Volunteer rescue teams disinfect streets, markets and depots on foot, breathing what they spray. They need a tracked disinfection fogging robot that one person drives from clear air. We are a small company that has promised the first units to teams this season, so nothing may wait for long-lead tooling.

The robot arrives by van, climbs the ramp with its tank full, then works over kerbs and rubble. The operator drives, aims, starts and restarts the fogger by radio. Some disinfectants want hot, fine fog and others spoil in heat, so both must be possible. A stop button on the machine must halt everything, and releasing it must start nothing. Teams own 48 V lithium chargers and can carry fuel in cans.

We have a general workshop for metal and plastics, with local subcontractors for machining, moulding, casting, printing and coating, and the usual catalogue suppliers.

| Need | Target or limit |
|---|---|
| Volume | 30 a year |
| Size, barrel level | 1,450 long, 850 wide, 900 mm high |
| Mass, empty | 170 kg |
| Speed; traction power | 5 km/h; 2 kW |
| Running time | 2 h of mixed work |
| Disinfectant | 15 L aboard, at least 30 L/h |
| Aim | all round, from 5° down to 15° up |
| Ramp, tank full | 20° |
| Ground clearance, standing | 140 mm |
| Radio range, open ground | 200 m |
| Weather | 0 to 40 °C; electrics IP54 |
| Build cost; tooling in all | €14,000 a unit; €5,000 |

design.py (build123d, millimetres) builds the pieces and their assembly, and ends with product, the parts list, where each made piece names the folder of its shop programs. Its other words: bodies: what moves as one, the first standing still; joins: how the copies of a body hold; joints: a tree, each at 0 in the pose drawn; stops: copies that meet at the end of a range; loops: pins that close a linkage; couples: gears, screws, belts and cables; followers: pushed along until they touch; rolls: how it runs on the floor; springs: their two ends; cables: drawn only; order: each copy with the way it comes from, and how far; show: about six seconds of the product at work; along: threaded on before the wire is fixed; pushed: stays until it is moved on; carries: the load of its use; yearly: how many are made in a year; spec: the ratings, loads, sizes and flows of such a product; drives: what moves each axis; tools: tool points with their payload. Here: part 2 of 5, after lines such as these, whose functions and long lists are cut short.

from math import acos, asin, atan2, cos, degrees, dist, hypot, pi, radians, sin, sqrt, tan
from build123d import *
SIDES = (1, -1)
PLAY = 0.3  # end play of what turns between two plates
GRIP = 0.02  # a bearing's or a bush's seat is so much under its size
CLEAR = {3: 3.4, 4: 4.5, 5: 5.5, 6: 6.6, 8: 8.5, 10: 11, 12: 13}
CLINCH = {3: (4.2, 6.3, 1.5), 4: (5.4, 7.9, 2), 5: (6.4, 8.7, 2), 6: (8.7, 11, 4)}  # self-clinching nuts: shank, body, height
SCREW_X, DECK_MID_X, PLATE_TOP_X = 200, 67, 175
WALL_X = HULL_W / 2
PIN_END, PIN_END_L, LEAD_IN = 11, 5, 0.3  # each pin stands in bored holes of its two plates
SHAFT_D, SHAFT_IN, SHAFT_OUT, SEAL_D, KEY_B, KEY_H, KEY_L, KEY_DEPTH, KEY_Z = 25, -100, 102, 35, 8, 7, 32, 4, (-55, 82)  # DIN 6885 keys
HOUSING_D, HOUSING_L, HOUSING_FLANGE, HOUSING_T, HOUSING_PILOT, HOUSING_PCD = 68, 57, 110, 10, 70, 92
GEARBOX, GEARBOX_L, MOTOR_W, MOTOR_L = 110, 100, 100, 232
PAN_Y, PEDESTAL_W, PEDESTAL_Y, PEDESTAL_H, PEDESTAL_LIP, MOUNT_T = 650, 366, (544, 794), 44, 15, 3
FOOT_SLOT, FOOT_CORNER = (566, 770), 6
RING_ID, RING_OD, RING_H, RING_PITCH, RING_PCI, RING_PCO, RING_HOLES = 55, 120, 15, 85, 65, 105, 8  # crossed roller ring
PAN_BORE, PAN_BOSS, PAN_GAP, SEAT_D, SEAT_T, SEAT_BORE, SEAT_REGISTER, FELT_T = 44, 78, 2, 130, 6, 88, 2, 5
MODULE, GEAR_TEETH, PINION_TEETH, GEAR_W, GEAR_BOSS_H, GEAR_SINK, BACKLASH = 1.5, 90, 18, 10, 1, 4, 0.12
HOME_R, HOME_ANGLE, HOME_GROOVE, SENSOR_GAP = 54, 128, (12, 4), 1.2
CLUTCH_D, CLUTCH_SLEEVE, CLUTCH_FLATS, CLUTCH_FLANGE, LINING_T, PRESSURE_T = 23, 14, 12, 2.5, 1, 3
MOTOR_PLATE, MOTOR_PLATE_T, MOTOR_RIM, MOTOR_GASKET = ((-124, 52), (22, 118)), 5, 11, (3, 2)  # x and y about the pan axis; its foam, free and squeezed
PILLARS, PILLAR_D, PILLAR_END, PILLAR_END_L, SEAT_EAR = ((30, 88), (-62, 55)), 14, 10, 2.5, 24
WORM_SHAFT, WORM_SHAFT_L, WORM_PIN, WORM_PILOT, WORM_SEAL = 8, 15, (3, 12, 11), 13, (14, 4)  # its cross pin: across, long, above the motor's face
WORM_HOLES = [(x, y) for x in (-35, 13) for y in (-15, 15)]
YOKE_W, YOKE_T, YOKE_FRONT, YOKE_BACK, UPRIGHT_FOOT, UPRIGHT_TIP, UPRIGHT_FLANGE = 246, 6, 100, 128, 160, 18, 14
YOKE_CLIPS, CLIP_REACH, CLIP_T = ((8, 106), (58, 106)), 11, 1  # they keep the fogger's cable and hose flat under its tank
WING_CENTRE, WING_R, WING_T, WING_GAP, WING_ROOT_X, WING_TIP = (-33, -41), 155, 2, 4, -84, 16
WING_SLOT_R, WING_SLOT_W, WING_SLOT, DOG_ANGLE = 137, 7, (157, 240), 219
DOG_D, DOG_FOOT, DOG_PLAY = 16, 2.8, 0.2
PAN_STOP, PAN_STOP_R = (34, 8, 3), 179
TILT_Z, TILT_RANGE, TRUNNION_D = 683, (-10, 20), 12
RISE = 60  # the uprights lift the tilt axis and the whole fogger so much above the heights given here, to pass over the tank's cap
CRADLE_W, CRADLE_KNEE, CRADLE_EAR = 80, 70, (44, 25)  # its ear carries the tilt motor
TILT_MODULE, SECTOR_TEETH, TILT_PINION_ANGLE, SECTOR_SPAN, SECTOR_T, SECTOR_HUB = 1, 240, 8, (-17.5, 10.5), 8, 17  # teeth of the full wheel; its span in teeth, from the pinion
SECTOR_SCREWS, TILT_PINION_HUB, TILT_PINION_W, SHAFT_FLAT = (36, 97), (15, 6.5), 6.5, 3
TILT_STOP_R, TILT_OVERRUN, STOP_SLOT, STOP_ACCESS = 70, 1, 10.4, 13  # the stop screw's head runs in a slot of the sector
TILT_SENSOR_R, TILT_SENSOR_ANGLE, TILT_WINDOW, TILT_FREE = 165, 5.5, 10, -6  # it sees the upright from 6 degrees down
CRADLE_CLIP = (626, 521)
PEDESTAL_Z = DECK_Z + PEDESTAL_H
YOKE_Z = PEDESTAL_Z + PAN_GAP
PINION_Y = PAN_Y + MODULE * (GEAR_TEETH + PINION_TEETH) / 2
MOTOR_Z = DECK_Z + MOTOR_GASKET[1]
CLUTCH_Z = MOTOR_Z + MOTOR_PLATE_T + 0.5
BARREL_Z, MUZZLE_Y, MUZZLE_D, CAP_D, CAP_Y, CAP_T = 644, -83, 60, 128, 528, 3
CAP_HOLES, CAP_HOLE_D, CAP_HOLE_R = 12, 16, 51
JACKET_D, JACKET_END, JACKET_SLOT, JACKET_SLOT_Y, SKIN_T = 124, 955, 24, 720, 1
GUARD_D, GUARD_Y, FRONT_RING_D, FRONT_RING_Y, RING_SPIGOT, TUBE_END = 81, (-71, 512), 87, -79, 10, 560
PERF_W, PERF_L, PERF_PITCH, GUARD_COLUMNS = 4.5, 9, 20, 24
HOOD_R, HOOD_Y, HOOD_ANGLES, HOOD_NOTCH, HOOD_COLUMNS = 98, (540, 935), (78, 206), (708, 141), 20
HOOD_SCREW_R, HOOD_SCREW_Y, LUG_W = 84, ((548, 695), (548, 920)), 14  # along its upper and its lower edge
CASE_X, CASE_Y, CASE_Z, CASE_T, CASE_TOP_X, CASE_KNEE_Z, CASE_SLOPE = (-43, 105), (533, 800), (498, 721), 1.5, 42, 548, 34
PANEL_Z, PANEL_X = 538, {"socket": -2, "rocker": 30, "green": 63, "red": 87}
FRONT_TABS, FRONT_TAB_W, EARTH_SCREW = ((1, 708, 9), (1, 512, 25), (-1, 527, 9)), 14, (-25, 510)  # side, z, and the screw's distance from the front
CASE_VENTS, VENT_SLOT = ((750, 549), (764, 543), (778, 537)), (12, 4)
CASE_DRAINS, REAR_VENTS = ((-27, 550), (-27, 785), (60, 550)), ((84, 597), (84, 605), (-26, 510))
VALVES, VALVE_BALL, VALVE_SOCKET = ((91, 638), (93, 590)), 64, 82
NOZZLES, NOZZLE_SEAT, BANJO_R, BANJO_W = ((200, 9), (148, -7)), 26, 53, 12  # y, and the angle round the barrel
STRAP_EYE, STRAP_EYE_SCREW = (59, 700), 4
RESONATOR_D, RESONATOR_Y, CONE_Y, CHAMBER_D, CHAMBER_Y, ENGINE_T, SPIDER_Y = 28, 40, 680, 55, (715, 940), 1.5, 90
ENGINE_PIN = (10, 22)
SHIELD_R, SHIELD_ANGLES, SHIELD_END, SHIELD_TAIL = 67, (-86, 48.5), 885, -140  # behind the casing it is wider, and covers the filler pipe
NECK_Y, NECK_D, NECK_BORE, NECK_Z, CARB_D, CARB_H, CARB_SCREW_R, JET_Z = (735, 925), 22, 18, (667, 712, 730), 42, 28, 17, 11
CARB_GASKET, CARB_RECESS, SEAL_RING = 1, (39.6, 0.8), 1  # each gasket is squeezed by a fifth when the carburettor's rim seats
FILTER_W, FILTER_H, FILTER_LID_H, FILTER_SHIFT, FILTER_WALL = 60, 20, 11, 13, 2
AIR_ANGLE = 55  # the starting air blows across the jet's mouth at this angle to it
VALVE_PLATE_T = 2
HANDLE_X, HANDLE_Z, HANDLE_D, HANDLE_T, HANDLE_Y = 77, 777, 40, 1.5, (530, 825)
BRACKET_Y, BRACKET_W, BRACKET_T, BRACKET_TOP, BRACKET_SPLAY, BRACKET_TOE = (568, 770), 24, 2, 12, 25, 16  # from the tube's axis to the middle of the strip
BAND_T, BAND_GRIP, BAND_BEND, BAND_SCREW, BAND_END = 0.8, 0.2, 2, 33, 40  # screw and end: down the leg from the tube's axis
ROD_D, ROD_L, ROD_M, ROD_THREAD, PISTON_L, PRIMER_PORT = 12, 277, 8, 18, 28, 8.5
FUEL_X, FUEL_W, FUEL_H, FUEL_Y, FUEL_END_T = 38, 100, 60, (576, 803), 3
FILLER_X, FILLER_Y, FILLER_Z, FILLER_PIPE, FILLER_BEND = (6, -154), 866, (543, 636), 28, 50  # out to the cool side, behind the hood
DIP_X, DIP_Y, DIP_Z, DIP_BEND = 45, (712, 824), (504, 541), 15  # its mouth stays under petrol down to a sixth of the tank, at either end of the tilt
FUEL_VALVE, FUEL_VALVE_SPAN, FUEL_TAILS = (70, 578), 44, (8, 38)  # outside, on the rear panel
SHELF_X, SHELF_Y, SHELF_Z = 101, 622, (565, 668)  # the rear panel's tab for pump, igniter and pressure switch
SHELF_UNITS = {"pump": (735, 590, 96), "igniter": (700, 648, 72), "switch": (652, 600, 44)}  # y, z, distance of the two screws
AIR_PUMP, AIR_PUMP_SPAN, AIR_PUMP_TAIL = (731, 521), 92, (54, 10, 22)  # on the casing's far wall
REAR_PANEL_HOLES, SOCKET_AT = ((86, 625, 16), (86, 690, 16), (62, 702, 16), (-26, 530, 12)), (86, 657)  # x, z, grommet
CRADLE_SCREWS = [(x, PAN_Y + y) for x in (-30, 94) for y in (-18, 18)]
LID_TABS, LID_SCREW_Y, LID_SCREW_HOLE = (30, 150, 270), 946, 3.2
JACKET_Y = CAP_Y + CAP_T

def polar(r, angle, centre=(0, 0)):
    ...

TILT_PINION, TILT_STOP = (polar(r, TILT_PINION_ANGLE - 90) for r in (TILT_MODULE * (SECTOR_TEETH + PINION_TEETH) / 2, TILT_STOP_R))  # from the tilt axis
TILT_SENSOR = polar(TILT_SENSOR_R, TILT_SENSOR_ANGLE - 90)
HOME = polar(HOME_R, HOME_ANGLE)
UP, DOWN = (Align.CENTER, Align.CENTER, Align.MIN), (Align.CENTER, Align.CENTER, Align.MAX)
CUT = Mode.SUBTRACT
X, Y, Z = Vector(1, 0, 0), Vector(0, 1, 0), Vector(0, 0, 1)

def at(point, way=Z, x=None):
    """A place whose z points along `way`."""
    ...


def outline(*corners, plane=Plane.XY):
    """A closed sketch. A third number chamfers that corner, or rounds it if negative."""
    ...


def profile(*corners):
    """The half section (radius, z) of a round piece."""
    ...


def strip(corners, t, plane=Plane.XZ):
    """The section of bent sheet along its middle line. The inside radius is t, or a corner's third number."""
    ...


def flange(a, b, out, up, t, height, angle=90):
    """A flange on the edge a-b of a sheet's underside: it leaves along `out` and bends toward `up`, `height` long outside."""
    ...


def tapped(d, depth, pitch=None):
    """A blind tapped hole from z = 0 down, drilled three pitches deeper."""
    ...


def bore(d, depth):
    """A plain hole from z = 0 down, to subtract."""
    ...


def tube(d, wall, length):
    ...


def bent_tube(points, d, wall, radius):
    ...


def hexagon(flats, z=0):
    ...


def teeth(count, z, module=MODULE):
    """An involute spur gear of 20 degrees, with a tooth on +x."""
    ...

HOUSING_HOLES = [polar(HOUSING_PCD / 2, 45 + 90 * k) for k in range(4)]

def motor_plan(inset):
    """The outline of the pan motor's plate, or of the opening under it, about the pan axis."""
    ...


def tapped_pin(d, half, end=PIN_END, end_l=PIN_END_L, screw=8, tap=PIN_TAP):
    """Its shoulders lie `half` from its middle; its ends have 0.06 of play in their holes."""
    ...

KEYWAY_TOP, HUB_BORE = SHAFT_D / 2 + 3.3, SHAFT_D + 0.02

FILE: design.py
def make_gear_motor_case():
    """Gearbox, motor and brake; the mounting face lies on z = 0"""
    with BuildPart() as case:
        Box(GEARBOX, GEARBOX, GEARBOX_L, align=DOWN)
        fillet(case.edges().filter_by(Axis.Z), 10)
        axis = Plane.XZ.shift_origin((0, 0, -GEARBOX_L / 2 - 3))
        with BuildSketch(axis):
            Circle(43)
        extrude(amount=MOTOR_L)
        with BuildSketch(axis.offset(GEARBOX / 2 + 15)):
            RectangleRounded(MOTOR_W, MOTOR_W, 18)
        extrude(amount=120)
        with Locations((0, -150, -GEARBOX_L - 3)):
            Box(40, 50, 16, align=DOWN)  # terminal box
        Hole(HOUSING_PILOT / 2 + 0.02, 3.5)
        Hole(20, GEARBOX_L)
        with Locations((0, 0, -GEARBOX_L / 2)):
            Cylinder(30.05, 20.1, mode=CUT)
        with Locations(*HOUSING_HOLES):
            Hole(4, 18)
    return case.part


def make_gear_motor_output():
    with BuildPart() as sleeve:
        revolve(profile((HUB_BORE / 2, -GEARBOX_L), (19.95, -GEARBOX_L), (19.95, -4), (HUB_BORE / 2, -4, 1)), Axis.Z)
        with Locations((0, 0, -GEARBOX_L / 2)):
            add(tube(60, 12, 20).moved(Pos(0, 0, -10)))  # its gear
        Box(KEYWAY_TOP, KEY_B, GEARBOX_L, align=(Align.MIN, Align.CENTER, Align.MAX), mode=CUT)
    return sleeve.part


# ---------------------------------------------------------------- pan unit and yoke, about the pan axis

OUTER_HOLES = [polar(RING_PCO / 2, (k + 0.5) * 360 / RING_HOLES) for k in range(RING_HOLES)]
INNER_HOLES = [polar(RING_PCI / 2, k * 360 / RING_HOLES) for k in range(RING_HOLES)]
GEAR_HOLES = INNER_HOLES[::2]
UPRIGHT_Z = YOKE_Z + YOKE_T
UPRIGHT_H = TILT_Z + RISE - UPRIGHT_Z


def seat_plan(grow):
    with BuildSketch() as sketch:
        Circle(SEAT_D / 2 + grow)
        for pillar in PILLARS:
            SlotArc(Edge.make_line((0, 0), pillar), SEAT_EAR + 2 * grow)
    return sketch.sketch


def make_pedestal():
    t = MOUNT_T
    x, top, foot, lip = PEDESTAL_W / 2 - t / 2, PEDESTAL_H - t / 2, WALL_X + 1, PEDESTAL_W / 2 - 2 * t - 2
    front, rear = PEDESTAL_Y[0] - PAN_Y + 2 * t, PEDESTAL_Y[1] - PAN_Y - 2 * t
    with BuildPart() as pedestal:
        extrude(strip([(-foot, t / 2), (-x, t / 2), (-x, top), (x, top), (x, t / 2), (foot, t / 2)], t, Plane.XZ.offset(-front)), rear - front, dir=Y)
        fillet([edge for edge in pedestal.edges().filter_by(Axis.Z) if abs(edge.center().X) > foot - 0.1], FOOT_CORNER)
        for y, out in ((front, -Y), (rear, Y)):
            add(flange((-lip, y, PEDESTAL_H), (lip, y, PEDESTAL_H), out, -Z, t, PEDESTAL_LIP))
        with BuildSketch():
            with Locations(*[(s * SCREW_X, sum(FOOT_SLOT) / 2 - PAN_Y) for s in SIDES]):
                SlotOverall(FOOT_SLOT[1] - FOOT_SLOT[0], 6, rotation=90)
            add(seat_plan(0.2))
        extrude(amount=PEDESTAL_H, mode=CUT)
    return pedestal.part


REGISTER_D, SOCKET_L, SINK_D = RING_OD + 0.06, PILLAR_END_L + 0.5, 11.2


def make_ring_seat():
    """It is welded into the pedestal's top. The ring's register and the sockets of the motor's pillars are bored in one set-up: they fix the gears' centres"""
    with BuildPart() as seat:
        with BuildSketch(Plane.XY.offset(-SEAT_REGISTER)):
            add(seat_plan(0))
            Circle(SEAT_BORE / 2, mode=CUT)
            with Locations(*OUTER_HOLES):
                Circle(2.5, mode=CUT)
        extrude(amount=SEAT_REGISTER + SEAT_T)
        add(bore(REGISTER_D, SEAT_REGISTER), mode=CUT)
        with Locations(*[at((*p, -SEAT_REGISTER), -Z) for p in PILLARS]):
            add(bore(PILLAR_END, SOCKET_L), mode=CUT)
        with Locations(*[(*p, SEAT_T) for p in PILLARS]):
            CounterSinkHole(CLEAR[5] / 2, SINK_D / 2, counter_sink_angle=90)
    return seat.part


def make_felt_ring():
    """It wipes the hub, and keeps rain and grit off the slewing ring"""
    return tube(SEAT_BORE, (SEAT_BORE - PAN_BOSS) / 2 + 0.2, FELT_T)


PILLAR_L, PILLAR_TAP = PEDESTAL_Z - SEAT_T - SEAT_REGISTER - MOTOR_Z - MOTOR_PLATE_T, 11


def make_motor_pillar():
    return tapped_pin(PILLAR_D, PILLAR_L / 2, PILLAR_END, PILLAR_END_L, 5, PILLAR_TAP)


PINION_AT, PILOT_D, SEAL_SEAT = (0, PINION_Y - PAN_Y), WORM_PILOT + 0.04, WORM_SEAL[0] - GRIP
MOTOR_SCREWS = [(x, PINION_AT[1] + y) for x, y in WORM_HOLES]


def make_motor_plate():
    """It hangs from the ring's seat with the pan motor and the home sensor, and shuts the opening in the deck"""
    with BuildPart() as plate:
        with BuildSketch():
            add(motor_plan(0))
            for places, d in (([PINION_AT], PILOT_D), (MOTOR_SCREWS, CLEAR[4]), (PILLARS, CLEAR[5]), ([HOME], 8)):
                with Locations(*places):
                    Circle(d / 2, mode=CUT)
        extrude(amount=MOTOR_PLATE_T)
        with Locations((*PINION_AT, MOTOR_PLATE_T)):
            add(bore(SEAL_SEAT, WORM_SEAL[1]), mode=CUT)
        with Locations(*[(*p, MOTOR_PLATE_T) for p in PILLARS]):
            add(bore(PILLAR_END, SOCKET_L), mode=CUT)
    return plate.part


def make_motor_gasket():
    with BuildPart() as gasket:
        with BuildSketch():
            add(motor_plan(0))
            add(motor_plan(MOTOR_RIM), mode=CUT)
        extrude(amount=MOTOR_GASKET[0])
    return gasket.part


def make_pan_hub():
    top, pilot = SEAT_T + PAN_GAP, RING_ID / 2 - 0.02
    with BuildPart() as hub:
        revolve(profile((PAN_BORE / 2, -5, 1), (pilot, -5, 1), (pilot, 0), (PAN_BOSS / 2, 0, 0.5), (PAN_BOSS / 2, top, 0.5), (PAN_BORE / 2, top, 1)), Axis.Z)
        with Locations((0, 0, top)), Locations(*INNER_HOLES):
            Hole(CLEAR[5] / 2, top)
    return hub.part


GEAR_SINK_D, GROOVE_END = 10, degrees(HOME_GROOVE[0] / 2 / HOME_R)


def make_pan_gear():
    """A groove runs half round its face, so the home sensor always tells on which side of zero the pan stands; the groove's far end is the limit"""
    top, pilot = GEAR_W + GEAR_BOSS_H, RING_ID / 2 - 0.02
    with BuildPart() as gear:
        extrude(teeth(GEAR_TEETH, 0), GEAR_W, dir=Z)
        revolve(profile((0, GEAR_W), (PAN_BOSS / 2, GEAR_W), (PAN_BOSS / 2, top, 0.5), (pilot, top), (pilot, top + 5, 1), (0, top + 5)), Axis.Z)
        with Locations((0, 0, top + 5)):
            Hole(PAN_BORE / 2, top + 5)
        with BuildSketch():
            SlotArc(CenterArc((0, 0), HOME_R, HOME_ANGLE + GROOVE_END, 180 - 2 * GROOVE_END), HOME_GROOVE[0])
        extrude(amount=HOME_GROOVE[1], mode=CUT)
        with Locations(*[at((*p, 0), -Z) for p in GEAR_HOLES]):
            CounterBoreHole(CLEAR[5] / 2, GEAR_SINK_D / 2, GEAR_SINK)
    return gear.part


PINION_W, PINION_BORE = GEAR_W + 2, CLUTCH_SLEEVE + 0.02
PRESSURE_Z = CLUTCH_FLANGE + 2 * LINING_T + PINION_W
SLEEVE_FLATS, CLUTCH_THREAD = (PRESSURE_Z - 0.5, PRESSURE_Z + 2), (PRESSURE_Z + 3.5, PRESSURE_Z + 10.5)
CLUTCH_BORE, CLUTCH_BORE_L, CLUTCH_PIN_Z = WORM_SHAFT + 0.02, MOTOR_Z + WORM_SHAFT_L + 2 - CLUTCH_Z, MOTOR_Z + WORM_PIN[2] - CLUTCH_Z


def make_pinion():
    """It is held between two linings, and slips when the barrel is knocked"""
    with BuildPart() as pinion:
        extrude(teeth(PINION_TEETH, 0), PINION_W, dir=Z)
        Cylinder(PINION_BORE / 2, PINION_W, align=UP, mode=CUT)
    return pinion.part


def make_clutch_hub():
    """It is pinned to the motor's shaft, and the pinion covers the pin; M10 x 1"""
    hole, r, shoulder, top = CLUTCH_BORE / 2, CLUTCH_SLEEVE / 2 - 0.02, SLEEVE_FLATS[1], CLUTCH_THREAD[1]
    with BuildPart() as hub:
        revolve(profile((hole, 0), (CLUTCH_D / 2, 0, 0.3), (CLUTCH_D / 2, CLUTCH_FLANGE), (r, CLUTCH_FLANGE), (r, shoulder, 0.3), (5, shoulder), (5, top, 0.6), (0, top),
                        (0, CLUTCH_BORE_L + 0.6 * hole), (hole, CLUTCH_BORE_L)), Axis.Z)
        with Locations((0, 0, SLEEVE_FLATS[0])), PolarLocations(CLUTCH_FLATS / 2, 2, 90):
            Box(4, CLUTCH_SLEEVE, 4, align=(Align.MIN, Align.CENTER, Align.MIN), mode=CUT)
        with Locations(at((0, 0, CLUTCH_PIN_Z), X)):
            Cylinder(WORM_PIN[0] / 2, CLUTCH_D, mode=CUT)
    return hub.part


def make_clutch_lining():
    return tube(CLUTCH_D, (CLUTCH_D - CLUTCH_SLEEVE) / 2 - 0.1, LINING_T)


def make_pressure_washer():
    """The hub's flats keep it from turning the nut"""
    with BuildSketch() as hole:
        Circle(CLUTCH_SLEEVE / 2 + 0.15)
        Rectangle(CLUTCH_D, CLUTCH_FLATS + 0.3, mode=Mode.INTERSECT)
    with BuildPart() as washer:
        Cylinder(CLUTCH_D / 2, PRESSURE_T, align=UP)
        extrude(hole.sketch, PRESSURE_T, dir=Z, mode=CUT)
    return washer.part


YOKE_CORNER = UPRIGHT_FOOT / 2 + 4


def make_yoke_base():
    x, y = YOKE_W / 2, YOKE_CORNER
    with BuildPart() as base:
        with BuildSketch():
            with BuildLine():
                Polyline((x, y), (x, -YOKE_FRONT), (-x, -YOKE_FRONT), (-x, y))
                ThreePointArc((-x, y), (0, YOKE_BACK), (x, y))
            make_face()
            for start in (55, 235):
                SlotArc(CenterArc((0, 0), 60, start, 70), 24, mode=CUT)
            for places, d in (([(0, 0)], PAN_BORE), (INNER_HOLES, CLEAR[5]), (YOKE_CLIPS, 4)):
                with Locations(*places):
                    Circle(d / 2, mode=CUT)
        extrude(amount=YOKE_T, dir=Z)
    return base.part


def make_yoke_wing():
    """The stop dog slides in its slot."""
    x = YOKE_W / 2
    with BuildPart() as wing:
        with BuildSketch() as plan:
            with Locations(WING_CENTRE):
                Circle(WING_R)
            add(outline((WING_ROOT_X, -2 * WING_R), (WING_ROOT_X, -YOKE_FRONT), (-x, -YOKE_FRONT), (-x, YOKE_CORNER), (-2 * x, YOKE_CORNER), (-2 * x, -2 * WING_R)), mode=Mode.INTERSECT)
            fillet(plan.vertices().sort_by(Axis.Y)[0], WING_TIP)
            SlotArc(CenterArc(WING_CENTRE, WING_SLOT_R, WING_SLOT[0], WING_SLOT[1] - WING_SLOT[0]), WING_SLOT_W, mode=CUT)
        extrude(amount=WING_T, dir=Z)
    return wing.part


DOG, DOG_H = polar(WING_SLOT_R, DOG_ANGLE, WING_CENTRE), DOG_FOOT + WING_T + 2 * DOG_PLAY
PAN_STOP_ANGLE = degrees(atan2(-DOG[1], -DOG[0]))


def make_stop_dog():
    """Its foot meets the pan stop and slides on to the slot's end: the turret makes its full turn, and can't wind up its hose and cable. M4"""
    neck = WING_SLOT_W / 2 - DOG_PLAY
    with BuildPart() as dog:
        revolve(profile((2, 0), (DOG_D / 2, 0), (DOG_D / 2, DOG_FOOT, 0.3), (neck, DOG_FOOT), (neck, DOG_H, 0.3), (2, DOG_H)), Axis.Z)
    return dog.part


def make_pan_stop():
    """It is welded onto the pedestal at its two ends; the corners of the yoke's base pass inside it, and the wing over it"""
    with BuildPart() as stop:
        with BuildSketch():
            RectangleRounded(*PAN_STOP[:2], 1.5)
        extrude(amount=PAN_STOP[2])
    return stop.part


def upright(driven):
    """A tapered channel; its foot lies on y = 0, the outside of its web on z = 0. The far one is open to the rear, for the tilt's pinion."""
    t, foot = MOUNT_T, UPRIGHT_FOOT / 2 - 2 * MOUNT_T
    with BuildPart() as channel:
        with BuildSketch():
            add(outline((-foot, 0), (YOKE_CORNER if driven else foot, 0), (UPRIGHT_TIP, UPRIGHT_H), (-UPRIGHT_TIP, UPRIGHT_H)))
            with Locations((0, UPRIGHT_H)):
                Circle(UPRIGHT_TIP)
                Circle(TRUNNION_D / 2 + 0.1, mode=CUT)
            if driven:  # the sector's screws, a way in for the stop screw, and the tilt sensor's window
                for r, d in (*[(r, CLEAR[6]) for r in SECTOR_SCREWS], (TILT_STOP_R, STOP_ACCESS)):
                    with Locations(polar(r, TILT_PINION_ANGLE - 90, (0, UPRIGHT_H))):
                        Circle(d / 2, mode=CUT)
                start = TILT_SENSOR_ANGLE - TILT_FREE + degrees(TILT_WINDOW / 2 / TILT_SENSOR_R)
                SlotArc(CenterArc((0, UPRIGHT_H), TILT_SENSOR_R, start - 90, TILT_SENSOR_ANGLE - TILT_RANGE[0] - start), TILT_WINDOW, mode=CUT)
        extrude(amount=t, dir=Z)
        for s in SIDES[driven:]:
            a, b = Vector(s * foot, 0), Vector(s * UPRIGHT_TIP, UPRIGHT_H)
            way = (b - a).normalized()
            add(flange(a + way, b - way * 3, s * way.cross(Z), Z, t, UPRIGHT_FLANGE))
    return channel.part


def make_upright():
    return upright(False)


def make_drive_upright():
    return upright(True)


TRUNNION_L, TRUNNION_HEAD, TRUNNION_BORE = YOKE_W / 2 - CASE_X[1] + PLAY, 2, 6.1  # close on its screw, which sets the tilt gears' centres


def make_trunnion():
    with BuildPart() as trunnion:
        r, hole = TRUNNION_D / 2 - 0.05, TRUNNION_BORE / 2
        revolve(profile((hole, 0), (r, 0, 0.5), (r, TRUNNION_L), (9, TRUNNION_L), (9, TRUNNION_L + TRUNNION_HEAD, 0.5), (hole, TRUNNION_L + TRUNNION_HEAD)), Axis.Z)
    return trunnion.part


TRUNNION_SPACER_D, TRUNNION_SPACER_L = 18, YOKE_W / 2 - MOUNT_T - CASE_X[1] - PLAY


def make_trunnion_spacer():
    """The near upright runs between it and the trunnion's head, and so holds the fogger sideways"""
    with BuildPart() as spacer:
        r, hole = TRUNNION_SPACER_D / 2, TRUNNION_D / 2 + 0.1
        revolve(profile((hole, 0), (r, 0), (r, TRUNNION_SPACER_L, 0.5), (hole, TRUNNION_SPACER_L, 0.5)), Axis.Z)
    return spacer.part


SECTOR_ANGLES = [k * 360 / SECTOR_TEETH for k in SECTOR_SPAN]


def sector_blank():
    """About the tilt axis; the pinion meets it on +x when the barrel is level."""
    (a, b), tip = SECTOR_ANGLES, TILT_MODULE * (SECTOR_TEETH + 2) / 2
    flank = degrees(acos(SECTOR_HUB / tip))
    with BuildPart() as blank:
        with BuildSketch():
            with BuildLine():
                CenterArc((0, 0), tip, a, b - a)
                Line(polar(tip, b), polar(SECTOR_HUB, b + flank))
                CenterArc((0, 0), SECTOR_HUB, b + flank, 360 - (b - a) - 2 * flank)
                Line(polar(SECTOR_HUB, a - flank), polar(tip, a))
            make_face()
            Circle(TRUNNION_D / 2, mode=CUT)
            with Locations(*[(r, 0) for r in SECTOR_SCREWS]):
                Circle(3, mode=CUT)
            SlotArc(CenterArc((0, 0), TILT_STOP_R, -TILT_RANGE[1] - TILT_OVERRUN, TILT_RANGE[1] - TILT_RANGE[0] + 2 * TILT_OVERRUN), STOP_SLOT, mode=CUT)
        extrude(amount=SECTOR_T, dir=Z)
    return blank.part


def make_tilt_sector():
    """It is screwed inside the far upright, and the trunnion turns in its reamed hole, which fixes the gears' centres; greased"""
    with BuildPart() as sector:
        add(sector_blank())
        extrude(teeth(SECTOR_TEETH, 0, TILT_MODULE), SECTOR_T, dir=Z, mode=Mode.INTERSECT)
    return sector.part


PINION_SCREW = at((TILT_PINION_HUB[0] / 2, 0, TILT_PINION_HUB[1] / 2), X)


def make_tilt_pinion():
    """A set screw M4 bears on the flat of the motor's shaft"""
    d, h = TILT_PINION_HUB
    with BuildPart() as pinion:
        extrude(teeth(PINION_TEETH, h, TILT_MODULE), TILT_PINION_W, dir=Z)
        Cylinder(d / 2, h, align=UP)
        revolve(profile((0, 0), (CLUTCH_BORE / 2 + LEAD_IN, 0), (CLUTCH_BORE / 2, LEAD_IN), (CLUTCH_BORE / 2, h + TILT_PINION_W), (0, h + TILT_PINION_W)), Axis.Z, mode=CUT)
        with Locations(PINION_SCREW):
            add(bore(4, d / 2), mode=CUT)
    return pinion.part


STOP_BOSS_D, STOP_BOSS_L, STOP_SPIGOT = 16, YOKE_W / 2 - MOUNT_T - SECTOR_T - 0.5 - CASE_X[1], 11


def make_stop_boss():
    """It carries the tilt's stop screw, M6"""
    r, big = STOP_SPIGOT / 2 - 0.1, STOP_BOSS_D / 2
    with BuildPart() as boss:
        revolve(profile((3, -2.5), (r, -2.5, 0.5), (r, 0), (big, 0), (big, STOP_BOSS_L, 0.5), (3, STOP_BOSS_L)), Axis.Z)
    return boss.part


TILT_MOTOR_SCREWS = [(TILT_PINION[0] - x, TILT_PINION[1] + y) for x, y in WORM_HOLES]


def make_cradle():
    """It carries the casing's far side and the tilt motor; the origin lies on the tilt axis"""
    t, x, low, half = MOUNT_T, -CASE_X[1], CASE_Z[0] - MOUNT_T - TILT_Z, CRADLE_W / 2
    with BuildPart() as cradle:
        with BuildSketch(Plane.XY.offset(low)):
            add(outline((x + 2 * t, -half), (102, -half, -4), (102, half, -4), (x + 2 * t, half)))
            with Locations(*[(a, b - PAN_Y) for a, b in CRADLE_SCREWS]):
                Circle(CLEAR[5] / 2, mode=CUT)
        extrude(amount=t, dir=Z)
        add(flange((x + 2 * t, -half, low), (x + 2 * t, half, low), -X, Z, t, 20))
        with BuildSketch(Plane.YZ.offset(x)):
            ear, (under, over) = TILT_PINION[0] + CRADLE_EAR[0], (TILT_PINION[1] - s * CRADLE_EAR[1] for s in SIDES)
            add(outline((-half, low + 20), (half, low + 20), (ear, under, -6), (ear, over, -6), (half, -CRADLE_KNEE), (UPRIGHT_TIP, 0), (-UPRIGHT_TIP, 0), (-half, -CRADLE_KNEE)))
            Circle(UPRIGHT_TIP)
        extrude(amount=t, dir=X)
        with BuildSketch(Plane.YZ.offset(x)):
            for places, d in (([(0, 0)], CLINCH[6][0]), ([TILT_STOP], STOP_SPIGOT), ([TILT_SENSOR], 8), ([(CRADLE_CLIP[0] - PAN_Y, CRADLE_CLIP[1] - TILT_Z)], 4),
                              ([TILT_PINION], PILOT_D), (TILT_MOTOR_SCREWS, CLEAR[4])):
                with Locations(*places):
                    Circle(d / 2)
        extrude(amount=t, dir=X, mode=CUT)
    return cradle.part


# ---------------------------------------------------------------- fogger: casing and fuel tank

PANEL_HOLES = {"socket": 8.2, "rocker": 20, "green": 12.2, "red": 12.2}
CASE_IN = CASE_Y[0] + CASE_T
TAB_L, RIGHT_TAB, LEFT_TAB = 16, (682, 710), (508, 538)
TAB_SCREW_Y = CASE_Y[1] - 10
FUEL_Z = CASE_Z[0] + CASE_T


def casing_outline(inset, round_jacket):
    left, right, low, top = CASE_X[0] + inset, CASE_X[1] - inset, CASE_Z[0] + inset, CASE_Z[1] - inset
    knee, r = (left, CASE_KNEE_Z - inset * tan(radians(45 - CASE_SLOPE / 2))), -2 * CASE_T
    with BuildSketch() as sketch:
        add(outline((left, low, r), (right, low, r), (right, top, r), (CASE_TOP_X + inset, top, r), (CASE_TOP_X + inset, BARREL_Z), polar(90, CASE_SLOPE, knee), (*knee, r)))
        with Locations((0, BARREL_Z)):
            Circle(round_jacket, mode=CUT)
    return sketch.sketch


def tab_relief(a, b, out):
    a, b, spare = Vector(a), Vector(b), (Vector(b) - Vector(a)).normalized() * 2
    return outline(*[tuple(p)[:2] for p in (a - spare, b + spare, b + spare + out * 9, a - spare + out * 9)])


CASE_WALLS = {1: CASE_X[1], -1: CASE_X[0]}
FRONT_SEATS = [at((CASE_WALLS[s], CASE_Y[0] + y, z), s * X) for s, z, y in FRONT_TABS]
FRONT_NUTS = [at((CASE_WALLS[s] - 2 * s * CASE_T, z, -y), -s * X) for s, z, y in FRONT_TABS]
ON_AIR_PUMP, AIR_PUMP_HOLES = at((CASE_X[0], *AIR_PUMP), -X, Y), [(s * AIR_PUMP_SPAN / 2, 0) for s in SIDES]


def make_front_panel():
    """It is screwed on by three tabs, and draws off past the jacket's cap with its switches, wires and hoses."""
    t = CASE_T
    tabs = [(*[(CASE_WALLS[s] - 3 * s * t, z + k * FRONT_TAB_W / 2, 0) for k in SIDES], s * X, y + 7) for s, z, y in FRONT_TABS]
    with BuildPart() as panel:
        with BuildSketch():
            add(casing_outline(0, CAP_D / 2 + 0.3))
            for a, b, out, _ in tabs:
                add(tab_relief(a, b, out), mode=CUT)
            for name, d in PANEL_HOLES.items():
                with Locations((PANEL_X[name], PANEL_Z)):
                    Circle(d / 2, mode=CUT)
            for places, d in ((VALVES, 10.2), ([STRAP_EYE], CLINCH[STRAP_EYE_SCREW][0]), ([EARTH_SCREW], CLEAR[4])):
                with Locations(*places):
                    Circle(d / 2, mode=CUT)
        extrude(amount=t, dir=-Z)
        for a, b, out, height in tabs:
            add(flange(a, b, out, -Z, t, height))
        with Locations(*FRONT_NUTS):
            add(bore(CLINCH[3][0], t), mode=CUT)
    return panel.part


def make_casing_tray():
    t, (x, z) = CASE_T, (CASE_X[0], CASE_KNEE_Z)
    along, across = -x * cos(radians(CASE_SLOPE)) + (BARREL_Z - z) * sin(radians(CASE_SLOPE)), x * sin(radians(CASE_SLOPE)) + (BARREL_Z - z) * cos(radians(CASE_SLOPE))
    end = polar(t / 2, CASE_SLOPE - 90, polar(along - sqrt((JACKET_D / 2) ** 2 - across**2), CASE_SLOPE, (x, z)))  # on the jacket
    knee, low = (x + t / 2, z - t / 2 * tan(radians(45 - CASE_SLOPE / 2))), CASE_Z[0] + t / 2
    with BuildPart() as tray:
        extrude(strip([(CASE_X[1] - t, low), (x + t / 2, low), knee, end], t, Plane.XZ.offset(-CASE_IN)), CASE_Y[1] - CASE_IN, dir=Y)
        with Locations(*[(*p, FUEL_Z) for p in CRADLE_SCREWS]):
            add(bore(CLINCH[5][0], t), mode=CUT)
        with Locations(at((x, TAB_SCREW_Y, sum(LEFT_TAB) / 2), -X), FRONT_SEATS[2]):
            add(bore(CLEAR[3], t), mode=CUT)
        with Locations(*[ON_AIR_PUMP * Pos(*p) for p in AIR_PUMP_HOLES]):
            add(bore(CLINCH[3][0], t), mode=CUT)
        with BuildSketch(Plane.XY.offset(CASE_Z[0])):
            with Locations(*CASE_DRAINS):
                SlotOverall(*VENT_SLOT)
        extrude(amount=t, mode=CUT)
    return tray.part


def make_casing_side():
    t = CASE_T
    x, top, inner = CASE_X[1] - t / 2, CASE_Z[1] - t / 2, CASE_TOP_X + t / 2
    with BuildPart() as side:
        end = BARREL_Z + sqrt((JACKET_D / 2) ** 2 - CASE_TOP_X**2)
        extrude(strip([(x, CASE_Z[0]), (x, top), (inner, top), (inner, end)], t, Plane.XZ.offset(-CASE_IN)), CASE_Y[1] - CASE_IN, dir=Y)
        with Locations(at((CASE_X[1], TAB_SCREW_Y, sum(RIGHT_TAB) / 2), X)):
            add(bore(CLEAR[3], t), mode=CUT)
        with Locations(*FRONT_SEATS[:2]):
            add(bore(CLEAR[3], t), mode=CUT)
        with Locations(at((CASE_X[1], PAN_Y, TILT_Z), X)):
            add(bore(CLEAR[6], t), mode=CUT)
        with BuildSketch(Plane.YZ.offset(CASE_X[1])):
            with Locations(*CASE_VENTS):
                SlotOverall(*VENT_SLOT, rotation=90)
        extrude(amount=-t, mode=CUT)
    return side.part


def make_trunnion_doubler():
    """It spreads the trunnion's load into the casing's side"""
    with BuildPart() as doubler:
        with BuildSketch():
            with Locations((0, 10)):
                RectangleRounded(70, 44, 4)
            Circle(CLINCH[6][0] / 2, mode=CUT)
        extrude(amount=MOUNT_T)
    return doubler.part


SHIELD_L, SHIELD_TAIL_L = SHIELD_END - CASE_IN, SHIELD_END - CASE_Y[1] - 1


def make_heat_shield():
    """Between the jacket and the tank, pump, igniter, fuel valve and hoses"""
    with BuildPart() as shield:
        for start, length in ((SHIELD_ANGLES[0], SHIELD_L), (SHIELD_TAIL, SHIELD_TAIL_L)):
            with BuildSketch(Plane.XZ.rotated((0, 0, start))):
                with Locations((SHIELD_R, 0)):
                    Rectangle(SKIN_T, length, align=(Align.MAX, Align.MIN))
            revolve(axis=Axis.Z, revolution_arc=SHIELD_ANGLES[1] - start)
    return shield.part


SHELF_SCREWS = [(y + s * span / 2, z) for y, z, span in SHELF_UNITS.values() for s in SIDES]
FUEL_VALVE_HOLES = [(s * FUEL_VALVE_SPAN / 2, 0) for s in SIDES]
PANEL_NUTS = [*[at((SHELF_X, z, CASE_Y[1] - y), X) for y, z in SHELF_SCREWS], *[at((FUEL_VALVE[0] + x, FUEL_VALVE[1], CASE_T)) for x, _ in FUEL_VALVE_HOLES],
              at((CASE_X[1] - 2 * CASE_T, sum(RIGHT_TAB) / 2, CASE_Y[1] - TAB_SCREW_Y), -X),
              at((CASE_X[0] + 2 * CASE_T, sum(LEFT_TAB) / 2, CASE_Y[1] - TAB_SCREW_Y), X)]

def make_rear_panel():
    """It slides into the casing with the fuel tank, and carries pump, igniter and pressure switch on its long tab; every petrol joint lies outside it"""
    t = CASE_T
    shelf, right, left = SHELF_X - 2 * t, CASE_X[1] - 3 * t, CASE_X[0] + 3 * t
    tabs = [((shelf, SHELF_Z[0]), (shelf, SHELF_Z[1]), X, CASE_Y[1] - SHELF_Y), ((right, RIGHT_TAB[0]), (right, RIGHT_TAB[1]), X, TAB_L), ((left, LEFT_TAB[0]), (left, LEFT_TAB[1]), -X, TAB_L)]
    with BuildPart() as panel:
        with BuildSketch():
            add(casing_outline(t + 0.3, SHIELD_R + 0.5))
            with Locations((FUEL_X, FUEL_Z + FUEL_H / 2 - 5)):
                RectangleRounded(FUEL_W + 0.2, FUEL_H + 10.2, 3, mode=CUT)
            for a, b, out, _ in tabs:
                add(tab_relief(a, b, out), mode=CUT)
            for x, z, d in (*REAR_PANEL_HOLES, (*SOCKET_AT, 16.2)):
                with Locations((x, z)):
                    Circle(d / 2, mode=CUT)
            with Locations(*REAR_VENTS):
                SlotOverall(*VENT_SLOT, mode=CUT)
        extrude(amount=t, dir=Z)
        for a, b, out, height in tabs:
            add(flange(a, b, out, Z, t, height))
        with Locations(*PANEL_NUTS):
            add(bore(CLINCH[3][0], t), mode=CUT)
    return panel.part


FILLER_D, FILLER_BORE, FILLER_H, FILLER_THREAD, DIP_D, DIP_WALL = 30, 24, 24, 12, 6, 1
FUEL_MID = FUEL_Z + FUEL_H / 2
FILLER_POINTS = [Vector(FILLER_X[0], FUEL_Y[1] + FUEL_END_T, FILLER_Z[0]), Vector(FILLER_X[0], FILLER_Y, FILLER_Z[0]), *[Vector(FILLER_X[1], FILLER_Y, z) for z in FILLER_Z]]
DIP_POINTS = [Vector(DIP_X, DIP_Y[0], DIP_Z[0]), *[Vector(DIP_X, y, DIP_Z[1]) for y in DIP_Y]]


def make_fuel_tank():
    with BuildPart() as tank:
        with BuildSketch(Plane.XZ):
            RectangleRounded(FUEL_W, FUEL_H, 2 * CASE_T)
            RectangleRounded(FUEL_W - 2 * CASE_T, FUEL_H - 2 * CASE_T, CASE_T, mode=CUT)
        extrude(amount=FUEL_Y[1] - FUEL_Y[0], dir=Y)
    return tank.part


def make_fuel_tank_end():
    with BuildPart() as end:
        with BuildSketch():
            RectangleRounded(FUEL_W, FUEL_H, 2 * CASE_T)
        extrude(amount=CASE_T)
    return end.part


def make_fuel_tank_back():
    """The filler pipe and the dip tube are welded into it"""
    with BuildPart() as back:
        with BuildSketch():
            RectangleRounded(FUEL_W, FUEL_H, 2 * CASE_T)
            for x, z, d in ((FILLER_X[0], FILLER_Z[0], FILLER_PIPE - 2 * CASE_T), (DIP_X, DIP_Z[1], DIP_D + 0.2)):
                with Locations((x - FUEL_X, z - FUEL_MID)):
                    Circle(d / 2, mode=CUT)
        extrude(amount=FUEL_END_T)
    return back.part


def make_filler_pipe():
    return bent_tube(FILLER_POINTS, FILLER_PIPE, CASE_T, FILLER_BEND)


def make_filler_neck():
    """M30 x 1.5 for the fuel cap"""
    r, low = FILLER_D / 2, FILLER_H - FILLER_THREAD
    with BuildPart() as neck:
        revolve(profile((FILLER_BORE / 2, 0), (r - 1.5, 0), (r - 1.5, low), (r, low), (r, FILLER_H, 1), (FILLER_BORE / 2, FILLER_H, 0.5)), Axis.Z)
    return neck.part


def make_dip_tube():
    return bent_tube(DIP_POINTS, DIP_D, DIP_WALL, DIP_BEND)


# ---------------------------------------------------------------- fogger: barrel. A piece's z runs forward from its rear end


def radial(r, angle, z):
    return at((*polar(r, angle), z), polar(1, angle), Z)


def make_jacket_cap():
    with BuildPart() as cap:
        with BuildSketch():
            Circle(CAP_D / 2)
            Circle(MUZZLE_D / 2 + 0.1, mode=CUT)
            with PolarLocations(CAP_HOLE_R, CAP_HOLES):
                Circle(CAP_HOLE_D / 2, mode=CUT)
        extrude(amount=CAP_T)
    return cap.part


def make_jacket():
    with BuildPart() as jacket:
        add(tube(JACKET_D, SKIN_T, JACKET_END - JACKET_Y))
        Box(JACKET_SLOT, JACKET_D, JACKET_END - JACKET_SLOT_Y, align=(Align.CENTER, Align.MIN, Align.MIN), mode=CUT)  # for the necks
        with Locations(*[radial(JACKET_D / 2, a, JACKET_END - LID_SCREW_Y) for a in LID_TABS]):
            add(bore(LID_SCREW_HOLE, 3), mode=CUT)
    return jacket.part


def make_jacket_lid():
    t, r, half = CASE_T, JACKET_D / 2 - SKIN_T - 0.3, 5
    root = r + 0.08 - 2 * t
    with BuildPart() as lid:
        with BuildSketch():
            Circle(r)
            Circle(ENGINE_PIN[0] / 2 + 0.3, mode=CUT)
            with PolarLocations(42, 6):
                Circle(11, mode=CUT)
            with PolarLocations(root + 5, len(LID_TABS), LID_TABS[0]):
                Rectangle(10, 2 * half + 4, mode=CUT)
        extrude(amount=t)
        for a in LID_TABS:
            add(flange(*[polar(s * half, a + 90, polar(root, a)) for s in SIDES], polar(1, a), Z, t, TAB_L))
        with Locations(*[radial(r + 1, a, JACKET_END - LID_SCREW_Y) for a in LID_TABS]):
            add(bore(2.3, 4), mode=CUT)
    return lid.part


NOZZLE_D, NOZZLE_TIP, NOZZLE_HEX, BOSS_D = 11, 5, 14, 12


def make_cooling_tube():
    with BuildPart() as pipe:
        add(tube(MUZZLE_D, ENGINE_T, TUBE_END - MUZZLE_Y))
        with Locations(*[radial(MUZZLE_D / 2, a, TUBE_END - y) for y, a in NOZZLES]):
            add(bore(NOZZLE_D + 1, 5), mode=CUT)
    return pipe.part


def perforated(shell, r, holes):
    """Slots through a rolled shell, at (angle, z)."""
    with BuildPart() as punch:
        with BuildSketch(Plane.XY.offset(-SKIN_T - 1)):
            SlotOverall(PERF_L, PERF_W)
        extrude(amount=SKIN_T + 2)
    return shell.cut(*[radial(r, a, z) * punch.part for a, z in holes])


GUARD_L, GUARD_PORT = GUARD_Y[1] - GUARD_Y[0], 19
GUARD_PORTS = [(a, GUARD_Y[1] - y) for y, a in NOZZLES]
GUARD_HOLES = [(a, z) for a in [(k + 0.5) * 360 / GUARD_COLUMNS - 90 for k in range(GUARD_COLUMNS)] for z in range(20, GUARD_L - 30, PERF_PITCH)
               if all(hypot(radians(a - b) * GUARD_D / 2, z - c) > GUARD_PORT / 2 + 6 for b, c in GUARD_PORTS)]


def make_barrel_guard():
    with BuildPart() as guard:
        add(perforated(tube(GUARD_D, SKIN_T, GUARD_L), GUARD_D / 2, GUARD_HOLES))
        with Locations(*[radial(GUARD_D / 2, a, z) for a, z in GUARD_PORTS]):
            add(bore(GUARD_PORT, 5), mode=CUT)
    return guard.part


RING_BORE, RING_SEAT = MUZZLE_D / 2 + 0.2, GUARD_D / 2 - SKIN_T - 0.2
RING_SCREWS, RING_SCREW_Z = (230, 310), 3.5


def make_front_ring():
    r, h = FRONT_RING_D / 2, GUARD_Y[0] - FRONT_RING_Y
    with BuildPart() as ring:
        revolve(profile((RING_BORE, -RING_SPIGOT, 0.5), (RING_SEAT, -RING_SPIGOT, 1), (RING_SEAT, 0), (r, 0, 0.5), (r, h, -2), (RING_BORE + 4, h), (RING_BORE + 3, h + 4),
                        (RING_BORE, h + 4, 0.5)), Axis.Z)
        with Locations(*[radial(r, a, RING_SCREW_Z) for a in RING_SCREWS]):
            add(bore(4, r - RING_BORE + 1), mode=CUT)
    return ring.part


def make_rear_ring():
    h = CAP_Y - GUARD_Y[1]
    with BuildPart() as ring:
        revolve(profile((RING_BORE, 0, 2), (GUARD_D / 2, 0, 0.5), (GUARD_D / 2, h), (RING_SEAT, h), (RING_SEAT, h + RING_SPIGOT, 1), (RING_BORE, h + RING_SPIGOT, 0.5)), Axis.Z)
    return ring.part


HOOD_L, HOOD_FLAT = HOOD_Y[1] - HOOD_Y[0], 7
HOOD_NOTCH_Z = HOOD_Y[1] - HOOD_NOTCH[0]
HOOD_FOOT = sqrt((JACKET_D / 2) ** 2 - (HOOD_FLAT - SKIN_T / 2) ** 2)
HOOD_HOLES = [(a, z) for a in [HOOD_ANGLES[0] + (k + 0.5) * (HOOD_ANGLES[1] - HOOD_ANGLES[0]) / HOOD_COLUMNS for k in range(HOOD_COLUMNS)] for z in range(14, HOOD_L - 10, PERF_PITCH)
              if a > HOOD_NOTCH[1] + 3 or z > HOOD_NOTCH_Z + 8]


HOOD_SEATS = [at((*polar(s * (HOOD_FLAT + SKIN_T / 2), a + 90, polar(HOOD_SCREW_R, a)), HOOD_Y[1] - y), polar(s, a + 90), polar(1, a))
              for a, s, ys in zip(HOOD_ANGLES, (-1, 1), HOOD_SCREW_Y) for y in ys]


def make_hood_lug():
    """It stands on the jacket, behind a screw of the hood"""
    foot = sqrt((JACKET_D / 2) ** 2 - (HOOD_FLAT - SKIN_T / 2 - CASE_T) ** 2) - HOOD_SCREW_R
    with BuildPart() as lug:
        with BuildSketch():
            add(outline((foot, -LUG_W / 2), (6, -LUG_W / 2, -3), (6, LUG_W / 2, -3), (foot, LUG_W / 2)))
            Circle(1.15, mode=CUT)
        extrude(amount=CASE_T, dir=Z)
    return lug.part


def make_hood():
    (a, b), r = HOOD_ANGLES, HOOD_R - SKIN_T / 2
    edge = lambda q, angle, s: polar(s * HOOD_FLAT, angle + 90, polar(q, angle))
    apex = polar(r / cos(radians(b - a) / 2), (a + b) / 2)
    with BuildPart() as shell:
        extrude(strip([edge(HOOD_FOOT, a, -1), edge(r, a, -1), (*apex, HOOD_R - SKIN_T), edge(r, b, 1), edge(HOOD_FOOT, b, 1)], SKIN_T, Plane.XY), HOOD_L, dir=Z)
        extrude(outline((0, 0), polar(2 * HOOD_R, a - 20), polar(2 * HOOD_R, HOOD_NOTCH[1])), HOOD_NOTCH_Z, dir=Z, mode=CUT)  # round the carburettors
        with Locations(*HOOD_SEATS):
            add(bore(LID_SCREW_HOLE, SKIN_T), mode=CUT)
    with BuildPart() as hood:
        add(perforated(shell.part, HOOD_R, HOOD_HOLES))
    return hood.part


# ---------------------------------------------------------------- fogger: pulse-jet engine, all of it


def make_resonator():
    with BuildPart() as pipe:
        add(tube(RESONATOR_D, ENGINE_T, CONE_Y - RESONATOR_Y))
        with Locations(*[radial(RESONATOR_D / 2, a, CONE_Y - y) for y, a in NOZZLES]):
            add(bore(BOSS_D, 8), mode=CUT)
    return pipe.part


CONE_L, CONE_SHOULDER, CONE_LAND, END_T = CHAMBER_Y[0] - CONE_Y, 17, 5, 3
CONE_LINE = [(RESONATOR_D / 2 - ENGINE_T, -ENGINE_T / 2), (CONE_SHOULDER, -ENGINE_T / 2, 2 * ENGINE_T), ((CHAMBER_D - ENGINE_T) / 2, CONE_L - ENGINE_T - CONE_LAND, 10),
             ((CHAMBER_D - ENGINE_T) / 2, CONE_L - ENGINE_T)]


def make_cone():
    """Its z runs rearward from the inside of its small end."""
    with BuildPart() as cone:
        revolve(strip(CONE_LINE, ENGINE_T), Axis.Z)
    return cone.part


def make_chamber():
    with BuildPart() as pipe:
        add(tube(CHAMBER_D, ENGINE_T, CHAMBER_Y[1] - CHAMBER_Y[0]))
        with Locations(*[radial(CHAMBER_D / 2, 90, CHAMBER_Y[1] - y) for y in NECK_Y]):
            add(bore(NECK_D, 8), mode=CUT)
    return pipe.part


def make_chamber_end():
    d, length = ENGINE_PIN
    with BuildPart() as end:
        revolve(profile((0, 0), (CHAMBER_D / 2, 0), (CHAMBER_D / 2, END_T), (d / 2, END_T, -2), (d / 2, END_T + length, 1), (0, END_T + length)), Axis.Z)
    return end.part


def make_spider():
    """It centres the resonator in the cooling tube, and lets it grow."""
    with BuildPart() as spider:
        with BuildSketch():
            Circle(RESONATOR_D / 2 + 4)
            with PolarLocations(MUZZLE_D / 4, 3, 90):
                Rectangle(MUZZLE_D / 2, 6)
            Circle(MUZZLE_D / 2 - ENGINE_T - 0.3, mode=Mode.INTERSECT)
            Circle(RESONATOR_D / 2 + 0.1, mode=CUT)
        extrude(amount=2)
    return spider.part


BOSS_L, BOSS_TAP = NOZZLE_SEAT - RESONATOR_D / 2 + 3, 12


def make_nozzle_boss():
    with BuildPart() as boss:
        revolve(profile((3.5, -BOSS_L), (BOSS_D / 2 - 0.05, -BOSS_L, 0.5), (BOSS_D / 2 - 0.05, 0), (4, 0), (4, -BOSS_TAP), (3.5, -BOSS_TAP)), Axis.Z)
    return boss.part


NOZZLE_L, NOZZLE_THREAD, ORIFICE = BANJO_R - BANJO_W / 2 - SEAL_RING - NOZZLE_SEAT, 10, 1.2


def make_nozzle():
    """M8 x 1 at both ends"""
    with BuildPart() as nozzle:
        revolve(profile((0, -BOSS_L - 1), (NOZZLE_TIP / 2, -BOSS_L - 1, 0.5), (NOZZLE_TIP / 2, -NOZZLE_THREAD), (4, -NOZZLE_THREAD, 0.6), (4, -2), (3.25, -2), (3.25, 0), (NOZZLE_D / 2, 0),
                        (NOZZLE_D / 2, NOZZLE_L - 8), (0, NOZZLE_L - 8)), Axis.Z)
        extrude(hexagon(NOZZLE_HEX, NOZZLE_L), -8)
        with Locations((0, 0, NOZZLE_L)):
            add(tapped(8, 10, 1), mode=CUT)
            add(bore(ORIFICE, NOZZLE_L + BOSS_L + 1), mode=CUT)
        revolve(profile((0, NOZZLE_L), (1.5, NOZZLE_L), (1.5, 3 - BOSS_L), (0, 2.1 - BOSS_L)), Axis.Z, mode=CUT)
    return nozzle.part


NECK_L, NECK_HEAD, PORT_SEAT, NECK_TAP = NECK_Z[2] - NECK_Z[0], NECK_Z[2] - NECK_Z[1], 18, 11
CARB_SCREWS = [(0, s * CARB_SCREW_R) for s in SIDES]


def make_neck():
    """A port M10 x 1 in its head: the rear neck's takes the spark plug, the front one's the pressure tap."""
    r = NECK_D / 2 - 0.05
    with BuildPart() as neck:
        revolve(profile((NECK_BORE / 2, -NECK_L), (r, -NECK_L, 0.5), (r, -NECK_HEAD), (CARB_D / 2, -NECK_HEAD, 0.5), (CARB_D / 2, 0, 0.5), (NECK_BORE / 2, 0)), Axis.Z)
        with Locations((PORT_SEAT, 0, 0)):
            Box(10, CARB_D, NECK_HEAD, align=(Align.MIN, Align.CENTER, Align.MAX), mode=CUT)
        with Locations(at((PORT_SEAT, 0, -NECK_HEAD / 2), X)):
            add(bore(10, PORT_SEAT), mode=CUT)
        with Locations(*CARB_SCREWS):
            add(tapped(4, NECK_TAP), mode=CUT)
    return neck.part


THROAT_D, VALVE_ROOM, JET_SEAT, JET_SINK = 12, 26, 19, 14
NEEDLE = (8, 27, 29, 36)  # its thread and its head, from the point


def make_carburettor_gasket():
    with BuildPart() as gasket:
        with BuildSketch():
            Circle(CARB_RECESS[0] / 2 - 0.3)
            Circle(VALVE_ROOM / 2, mode=CUT)
            with PolarLocations(CARB_SCREW_R + 3, 2, 90):
                SlotCenterToCenter(6, CLEAR[4], mode=CUT)
        extrude(amount=CARB_GASKET)
    return gasket.part


def make_carburettor():
    """A venturi, which sucks the petrol up. The jet is screwed in on +x, the needle closes it from -x, and the third port takes the starting air."""
    rim, low, high = CARB_RECESS[0] / 2, CARB_RECESS[1], CARB_H - CARB_RECESS[1]
    with BuildPart() as body:
        revolve(profile((NECK_BORE / 2, low), (rim, low), (rim, 0), (CARB_D / 2, 0, 0.3), (CARB_D / 2, CARB_H, 0.3), (rim, CARB_H), (rim, high), (VALVE_ROOM / 2, high),
                        (VALVE_ROOM / 2, CARB_H - 8), (THROAT_D / 2, JET_Z + 4), (THROAT_D / 2, JET_Z - 4)), Axis.Z)
        with Locations(*[radial(JET_SEAT, angle, JET_Z) for angle in (0, AIR_ANGLE, 180)]):
            Cylinder(JET_SINK / 2, 5, align=UP, mode=CUT)
            add(bore(6, JET_SEAT), mode=CUT)
        with Locations((0, 0, CARB_H)), Locations(*CARB_SCREWS):
            Hole(CLEAR[4] / 2, CARB_H)
    return body.part


def make_needle():
    """Its point lies on z = 0; M6"""
    start, end, head, top = NEEDLE
    with BuildPart() as needle:
        revolve(profile((0, 0), (0.3, 0), (1.5, 5), (1.5, start), (3, start, 0.6), (3, end), (2.25, end), (2.25, head), (6, head, 0.5), (6, top, 0.5), (0, top)), Axis.Z)
    return needle.part


def make_valve_plate():
    with BuildPart() as plate:
        with BuildSketch():
            Circle(CARB_D / 2)
            Circle(CLEAR[3] / 2, mode=CUT)
            with Locations(*CARB_SCREWS):
                Circle(CLEAR[4] / 2, mode=CUT)
            with PolarLocations(7.5, 8, 22.5):
                Circle(2, mode=CUT)
        extrude(amount=VALVE_PLATE_T)
    return plate.part


DIAPHRAGM_T = 0.5


def make_diaphragm():
    """It lifts to let air in, and each pulse shuts it."""
    return tube(22, 11 - CLEAR[3] / 2, DIAPHRAGM_T)


def make_diaphragm_stop():
    with BuildPart() as stop:
        revolve(profile((1.5, 0), (3.5, 0), (10, 1.5), (10, 4), (1.5, 4)), Axis.Z)
    return stop.part


FILTER_CORNER, FILTER_RIM, FILTER_BEAD, FOAM_T, SLEEVE_D, SLEEVE_L = 7, 4.5, 2.5, 15, 7, 3
FILTER_LIP, LIP_H, LID_ROOM, LID_CROWN, LATCH_W = 2, 3, 6, 110, 24


def filter_plan(grow, z):
    with BuildSketch(Plane.XY.offset(z)) as sketch:
        with Locations((FILTER_SHIFT, 0)):
            RectangleRounded(FILTER_W + 2 * grow, FILTER_W + 2 * grow, FILTER_CORNER + grow)
    return sketch.sketch


def make_filter_box():
    """About the carburettor's axis. Air comes in by the slots in its floor, behind the foam."""
    w, end = FILTER_WALL, FILTER_SHIFT + FILTER_W / 2
    with BuildPart() as box:
        loft([filter_plan(-w - 0.5, 0), filter_plan(0, FILTER_H - LIP_H)])
        extrude(filter_plan(FILTER_LIP, FILTER_H - LIP_H), LIP_H)
        extrude(filter_plan(-w - 0.3, FILTER_H), FILTER_RIM)
        with Locations(*[(FILTER_SHIFT, s * (FILTER_W / 2 - w - 0.3), FILTER_H + FILTER_BEAD) for s in SIDES]):
            Cylinder(0.8, 24, rotation=(0, 90, 0))  # the beads that the lid snaps over
        with Locations(*[(FILTER_SHIFT + x * LATCH_W / 2, s * (FILTER_W / 2 - 0.5), FILTER_H - LIP_H) for s in SIDES for x in SIDES]):
            Box(3, 2 * w, 9, align=DOWN)  # ribs beside the latches
        extrude(filter_plan(-2 * w - 0.3, w), FILTER_H + FILTER_RIM, mode=CUT)
        with BuildSketch():
            Circle(10.5)
            with Locations(*CARB_SCREWS):
                Circle(SLEEVE_D / 2 + 0.2)
            with Locations((end - 11, 0)), GridLocations(0, 7, 1, 7):
                SlotOverall(9, 4)
        extrude(amount=w, mode=CUT)
    return box.part


def make_filter_sleeve():
    """The carburettor's screw clamps through it, and its collar holds the box down."""
    hole, r = CLEAR[4] / 2, SLEEVE_D / 2
    with BuildPart() as sleeve:
        revolve(profile((hole, 0), (r, 0, 0.3), (r, FILTER_WALL), (5, FILTER_WALL), (5, SLEEVE_L), (hole, SLEEVE_L)), Axis.Z)
    return sleeve.part


def make_filter_lid():
    w, top, edge = FILTER_WALL, FILTER_LID_H, FILTER_W / 2 + FILTER_LIP
    with BuildPart() as lid:
        extrude(filter_plan(0, 0), top + 1)
        for rise, width in ((1, 2 * FILTER_W), (0, FILTER_W - 12)):  # a crowned top between two raised edges
            with BuildSketch(Plane.YZ.offset(FILTER_SHIFT)):
                Rectangle(2 * edge, top + 2, align=(Align.CENTER, Align.MIN))
                with Locations((0, top + rise - LID_CROWN)):
                    Circle(LID_CROWN, mode=CUT)
            extrude(amount=width / 2, both=True, mode=CUT)
        extrude(filter_plan(FILTER_LIP, 0), LIP_H)
        for s in SIDES:  # the latches, which the thumbs lift it by
            latch = [(edge - 1, LIP_H), (edge - 1, 0), (edge + 0.4, 0), (edge + 0.4, -7), (edge + 3.5, -7), (edge + 3.5, -5), (edge + 2, -4), (edge + 2, LIP_H)]
            extrude(outline(*[(s * y, z) for y, z in latch], plane=Plane.YZ.offset(FILTER_SHIFT)), LATCH_W / 2 - 2, both=True)
        extrude(filter_plan(-w, 0), FILTER_RIM + 0.5, mode=CUT)
        extrude(filter_plan(-2 * w - 0.3, 0), LID_ROOM, mode=CUT)
        with Locations(*[(FILTER_SHIFT, s * (FILTER_W / 2 - w - 0.3), FILTER_BEAD) for s in SIDES]):
            Cylinder(0.9, 26, rotation=(0, 90, 0), mode=CUT)
    return lid.part


def make_filter_foam():
    inside = FILTER_W / 2 - 2 * FILTER_WALL - 0.3
    with BuildPart() as foam:
        with Locations((FILTER_SHIFT + inside, 0, 0)):
            Box(FOAM_T, 2 * inside, FILTER_H + LID_ROOM - FILTER_WALL, align=(Align.MAX, Align.CENTER, Align.MIN))
    return foam.part


# ---------------------------------------------------------------- fogger: primer pump and liquid pipes

BRACKET_SEAT, BRACKET_SOLE = -(HANDLE_D + BRACKET_T) / 2, CASE_Z[1] + BRACKET_T / 2 - HANDLE_Z
BRACKET_FACE = Vector(BRACKET_TOP, BRACKET_SEAT).dot(Vector(polar(1, BRACKET_SPLAY))) + BRACKET_T / 2
BAND_R = HANDLE_D / 2 - BAND_GRIP
BAND_TUCK = degrees(acos((BRACKET_FACE + BAND_T + BAND_BEND) / (BAND_R + BAND_T + BAND_BEND)))
BAND_THROAT = (BAND_R + BAND_T + BAND_BEND) * sin(radians(BAND_TUCK))


def on_leg(down, out=0):
    return polar(down, BRACKET_SPLAY - 90, polar(BRACKET_FACE + out, BRACKET_SPLAY))


BAND_SCREWS = [Rot(Y=turn) * at(on_leg(BAND_SCREW), polar(1, BRACKET_SPLAY), Z) for turn in (0, 180)]


def make_handle_bracket():
    """An open trestle of strip, on which the primer's tube lies."""
    foot = BRACKET_TOP + (BRACKET_SEAT - BRACKET_SOLE) * tan(radians(BRACKET_SPLAY))
    half = [(BRACKET_TOP, BRACKET_SEAT), (foot, BRACKET_SOLE), (BRACKET_TOE, BRACKET_SOLE)]
    with BuildPart() as bracket:
        extrude(strip([(-x, y) for x, y in reversed(half)] + half, BRACKET_T, Plane.XY), BRACKET_W / 2, both=True)
        with Locations(*BAND_SCREWS):
            add(bore(CLEAR[4], BRACKET_T), mode=CUT)
    return bracket.part


def make_handle_band():
    """A little closer than the primer's tube: its two screws draw it tight."""
    tuck = BRACKET_SPLAY - BAND_TUCK
    with BuildPart() as band:
        with BuildSketch():
            with BuildLine():
                for out in (0, BAND_T):
                    CenterArc((0, 0), BAND_R + out, tuck, 90 - tuck)
                    CenterArc(on_leg(BAND_THROAT, BAND_T + BAND_BEND), BAND_T + BAND_BEND - out, 180 + tuck, BAND_TUCK)
                    Line(on_leg(BAND_THROAT, out), on_leg(BAND_END, out))
                Line((0, BAND_R), (0, BAND_R + BAND_T))
                Line(on_leg(BAND_END), on_leg(BAND_END, BAND_T))
            make_face()
            mirror(about=Plane.YZ)
        extrude(amount=BRACKET_W / 2, both=True)
        with Locations(*BAND_SCREWS):
            Cylinder(CLEAR[4] / 2, 4 * BAND_T, mode=CUT)
    return band.part


GLAND_SCREW_Z, SPIGOT_R, SPIGOT_TAP, GLAND_BORE, VENT = 6, HANDLE_D / 2 - HANDLE_T - 0.1, 7, ROD_D + 0.2, (0, -12, 3)
SEAL_GROOVE = (32, 10, 14)  # for an O-ring 31 x 3: its floor, and from where to where
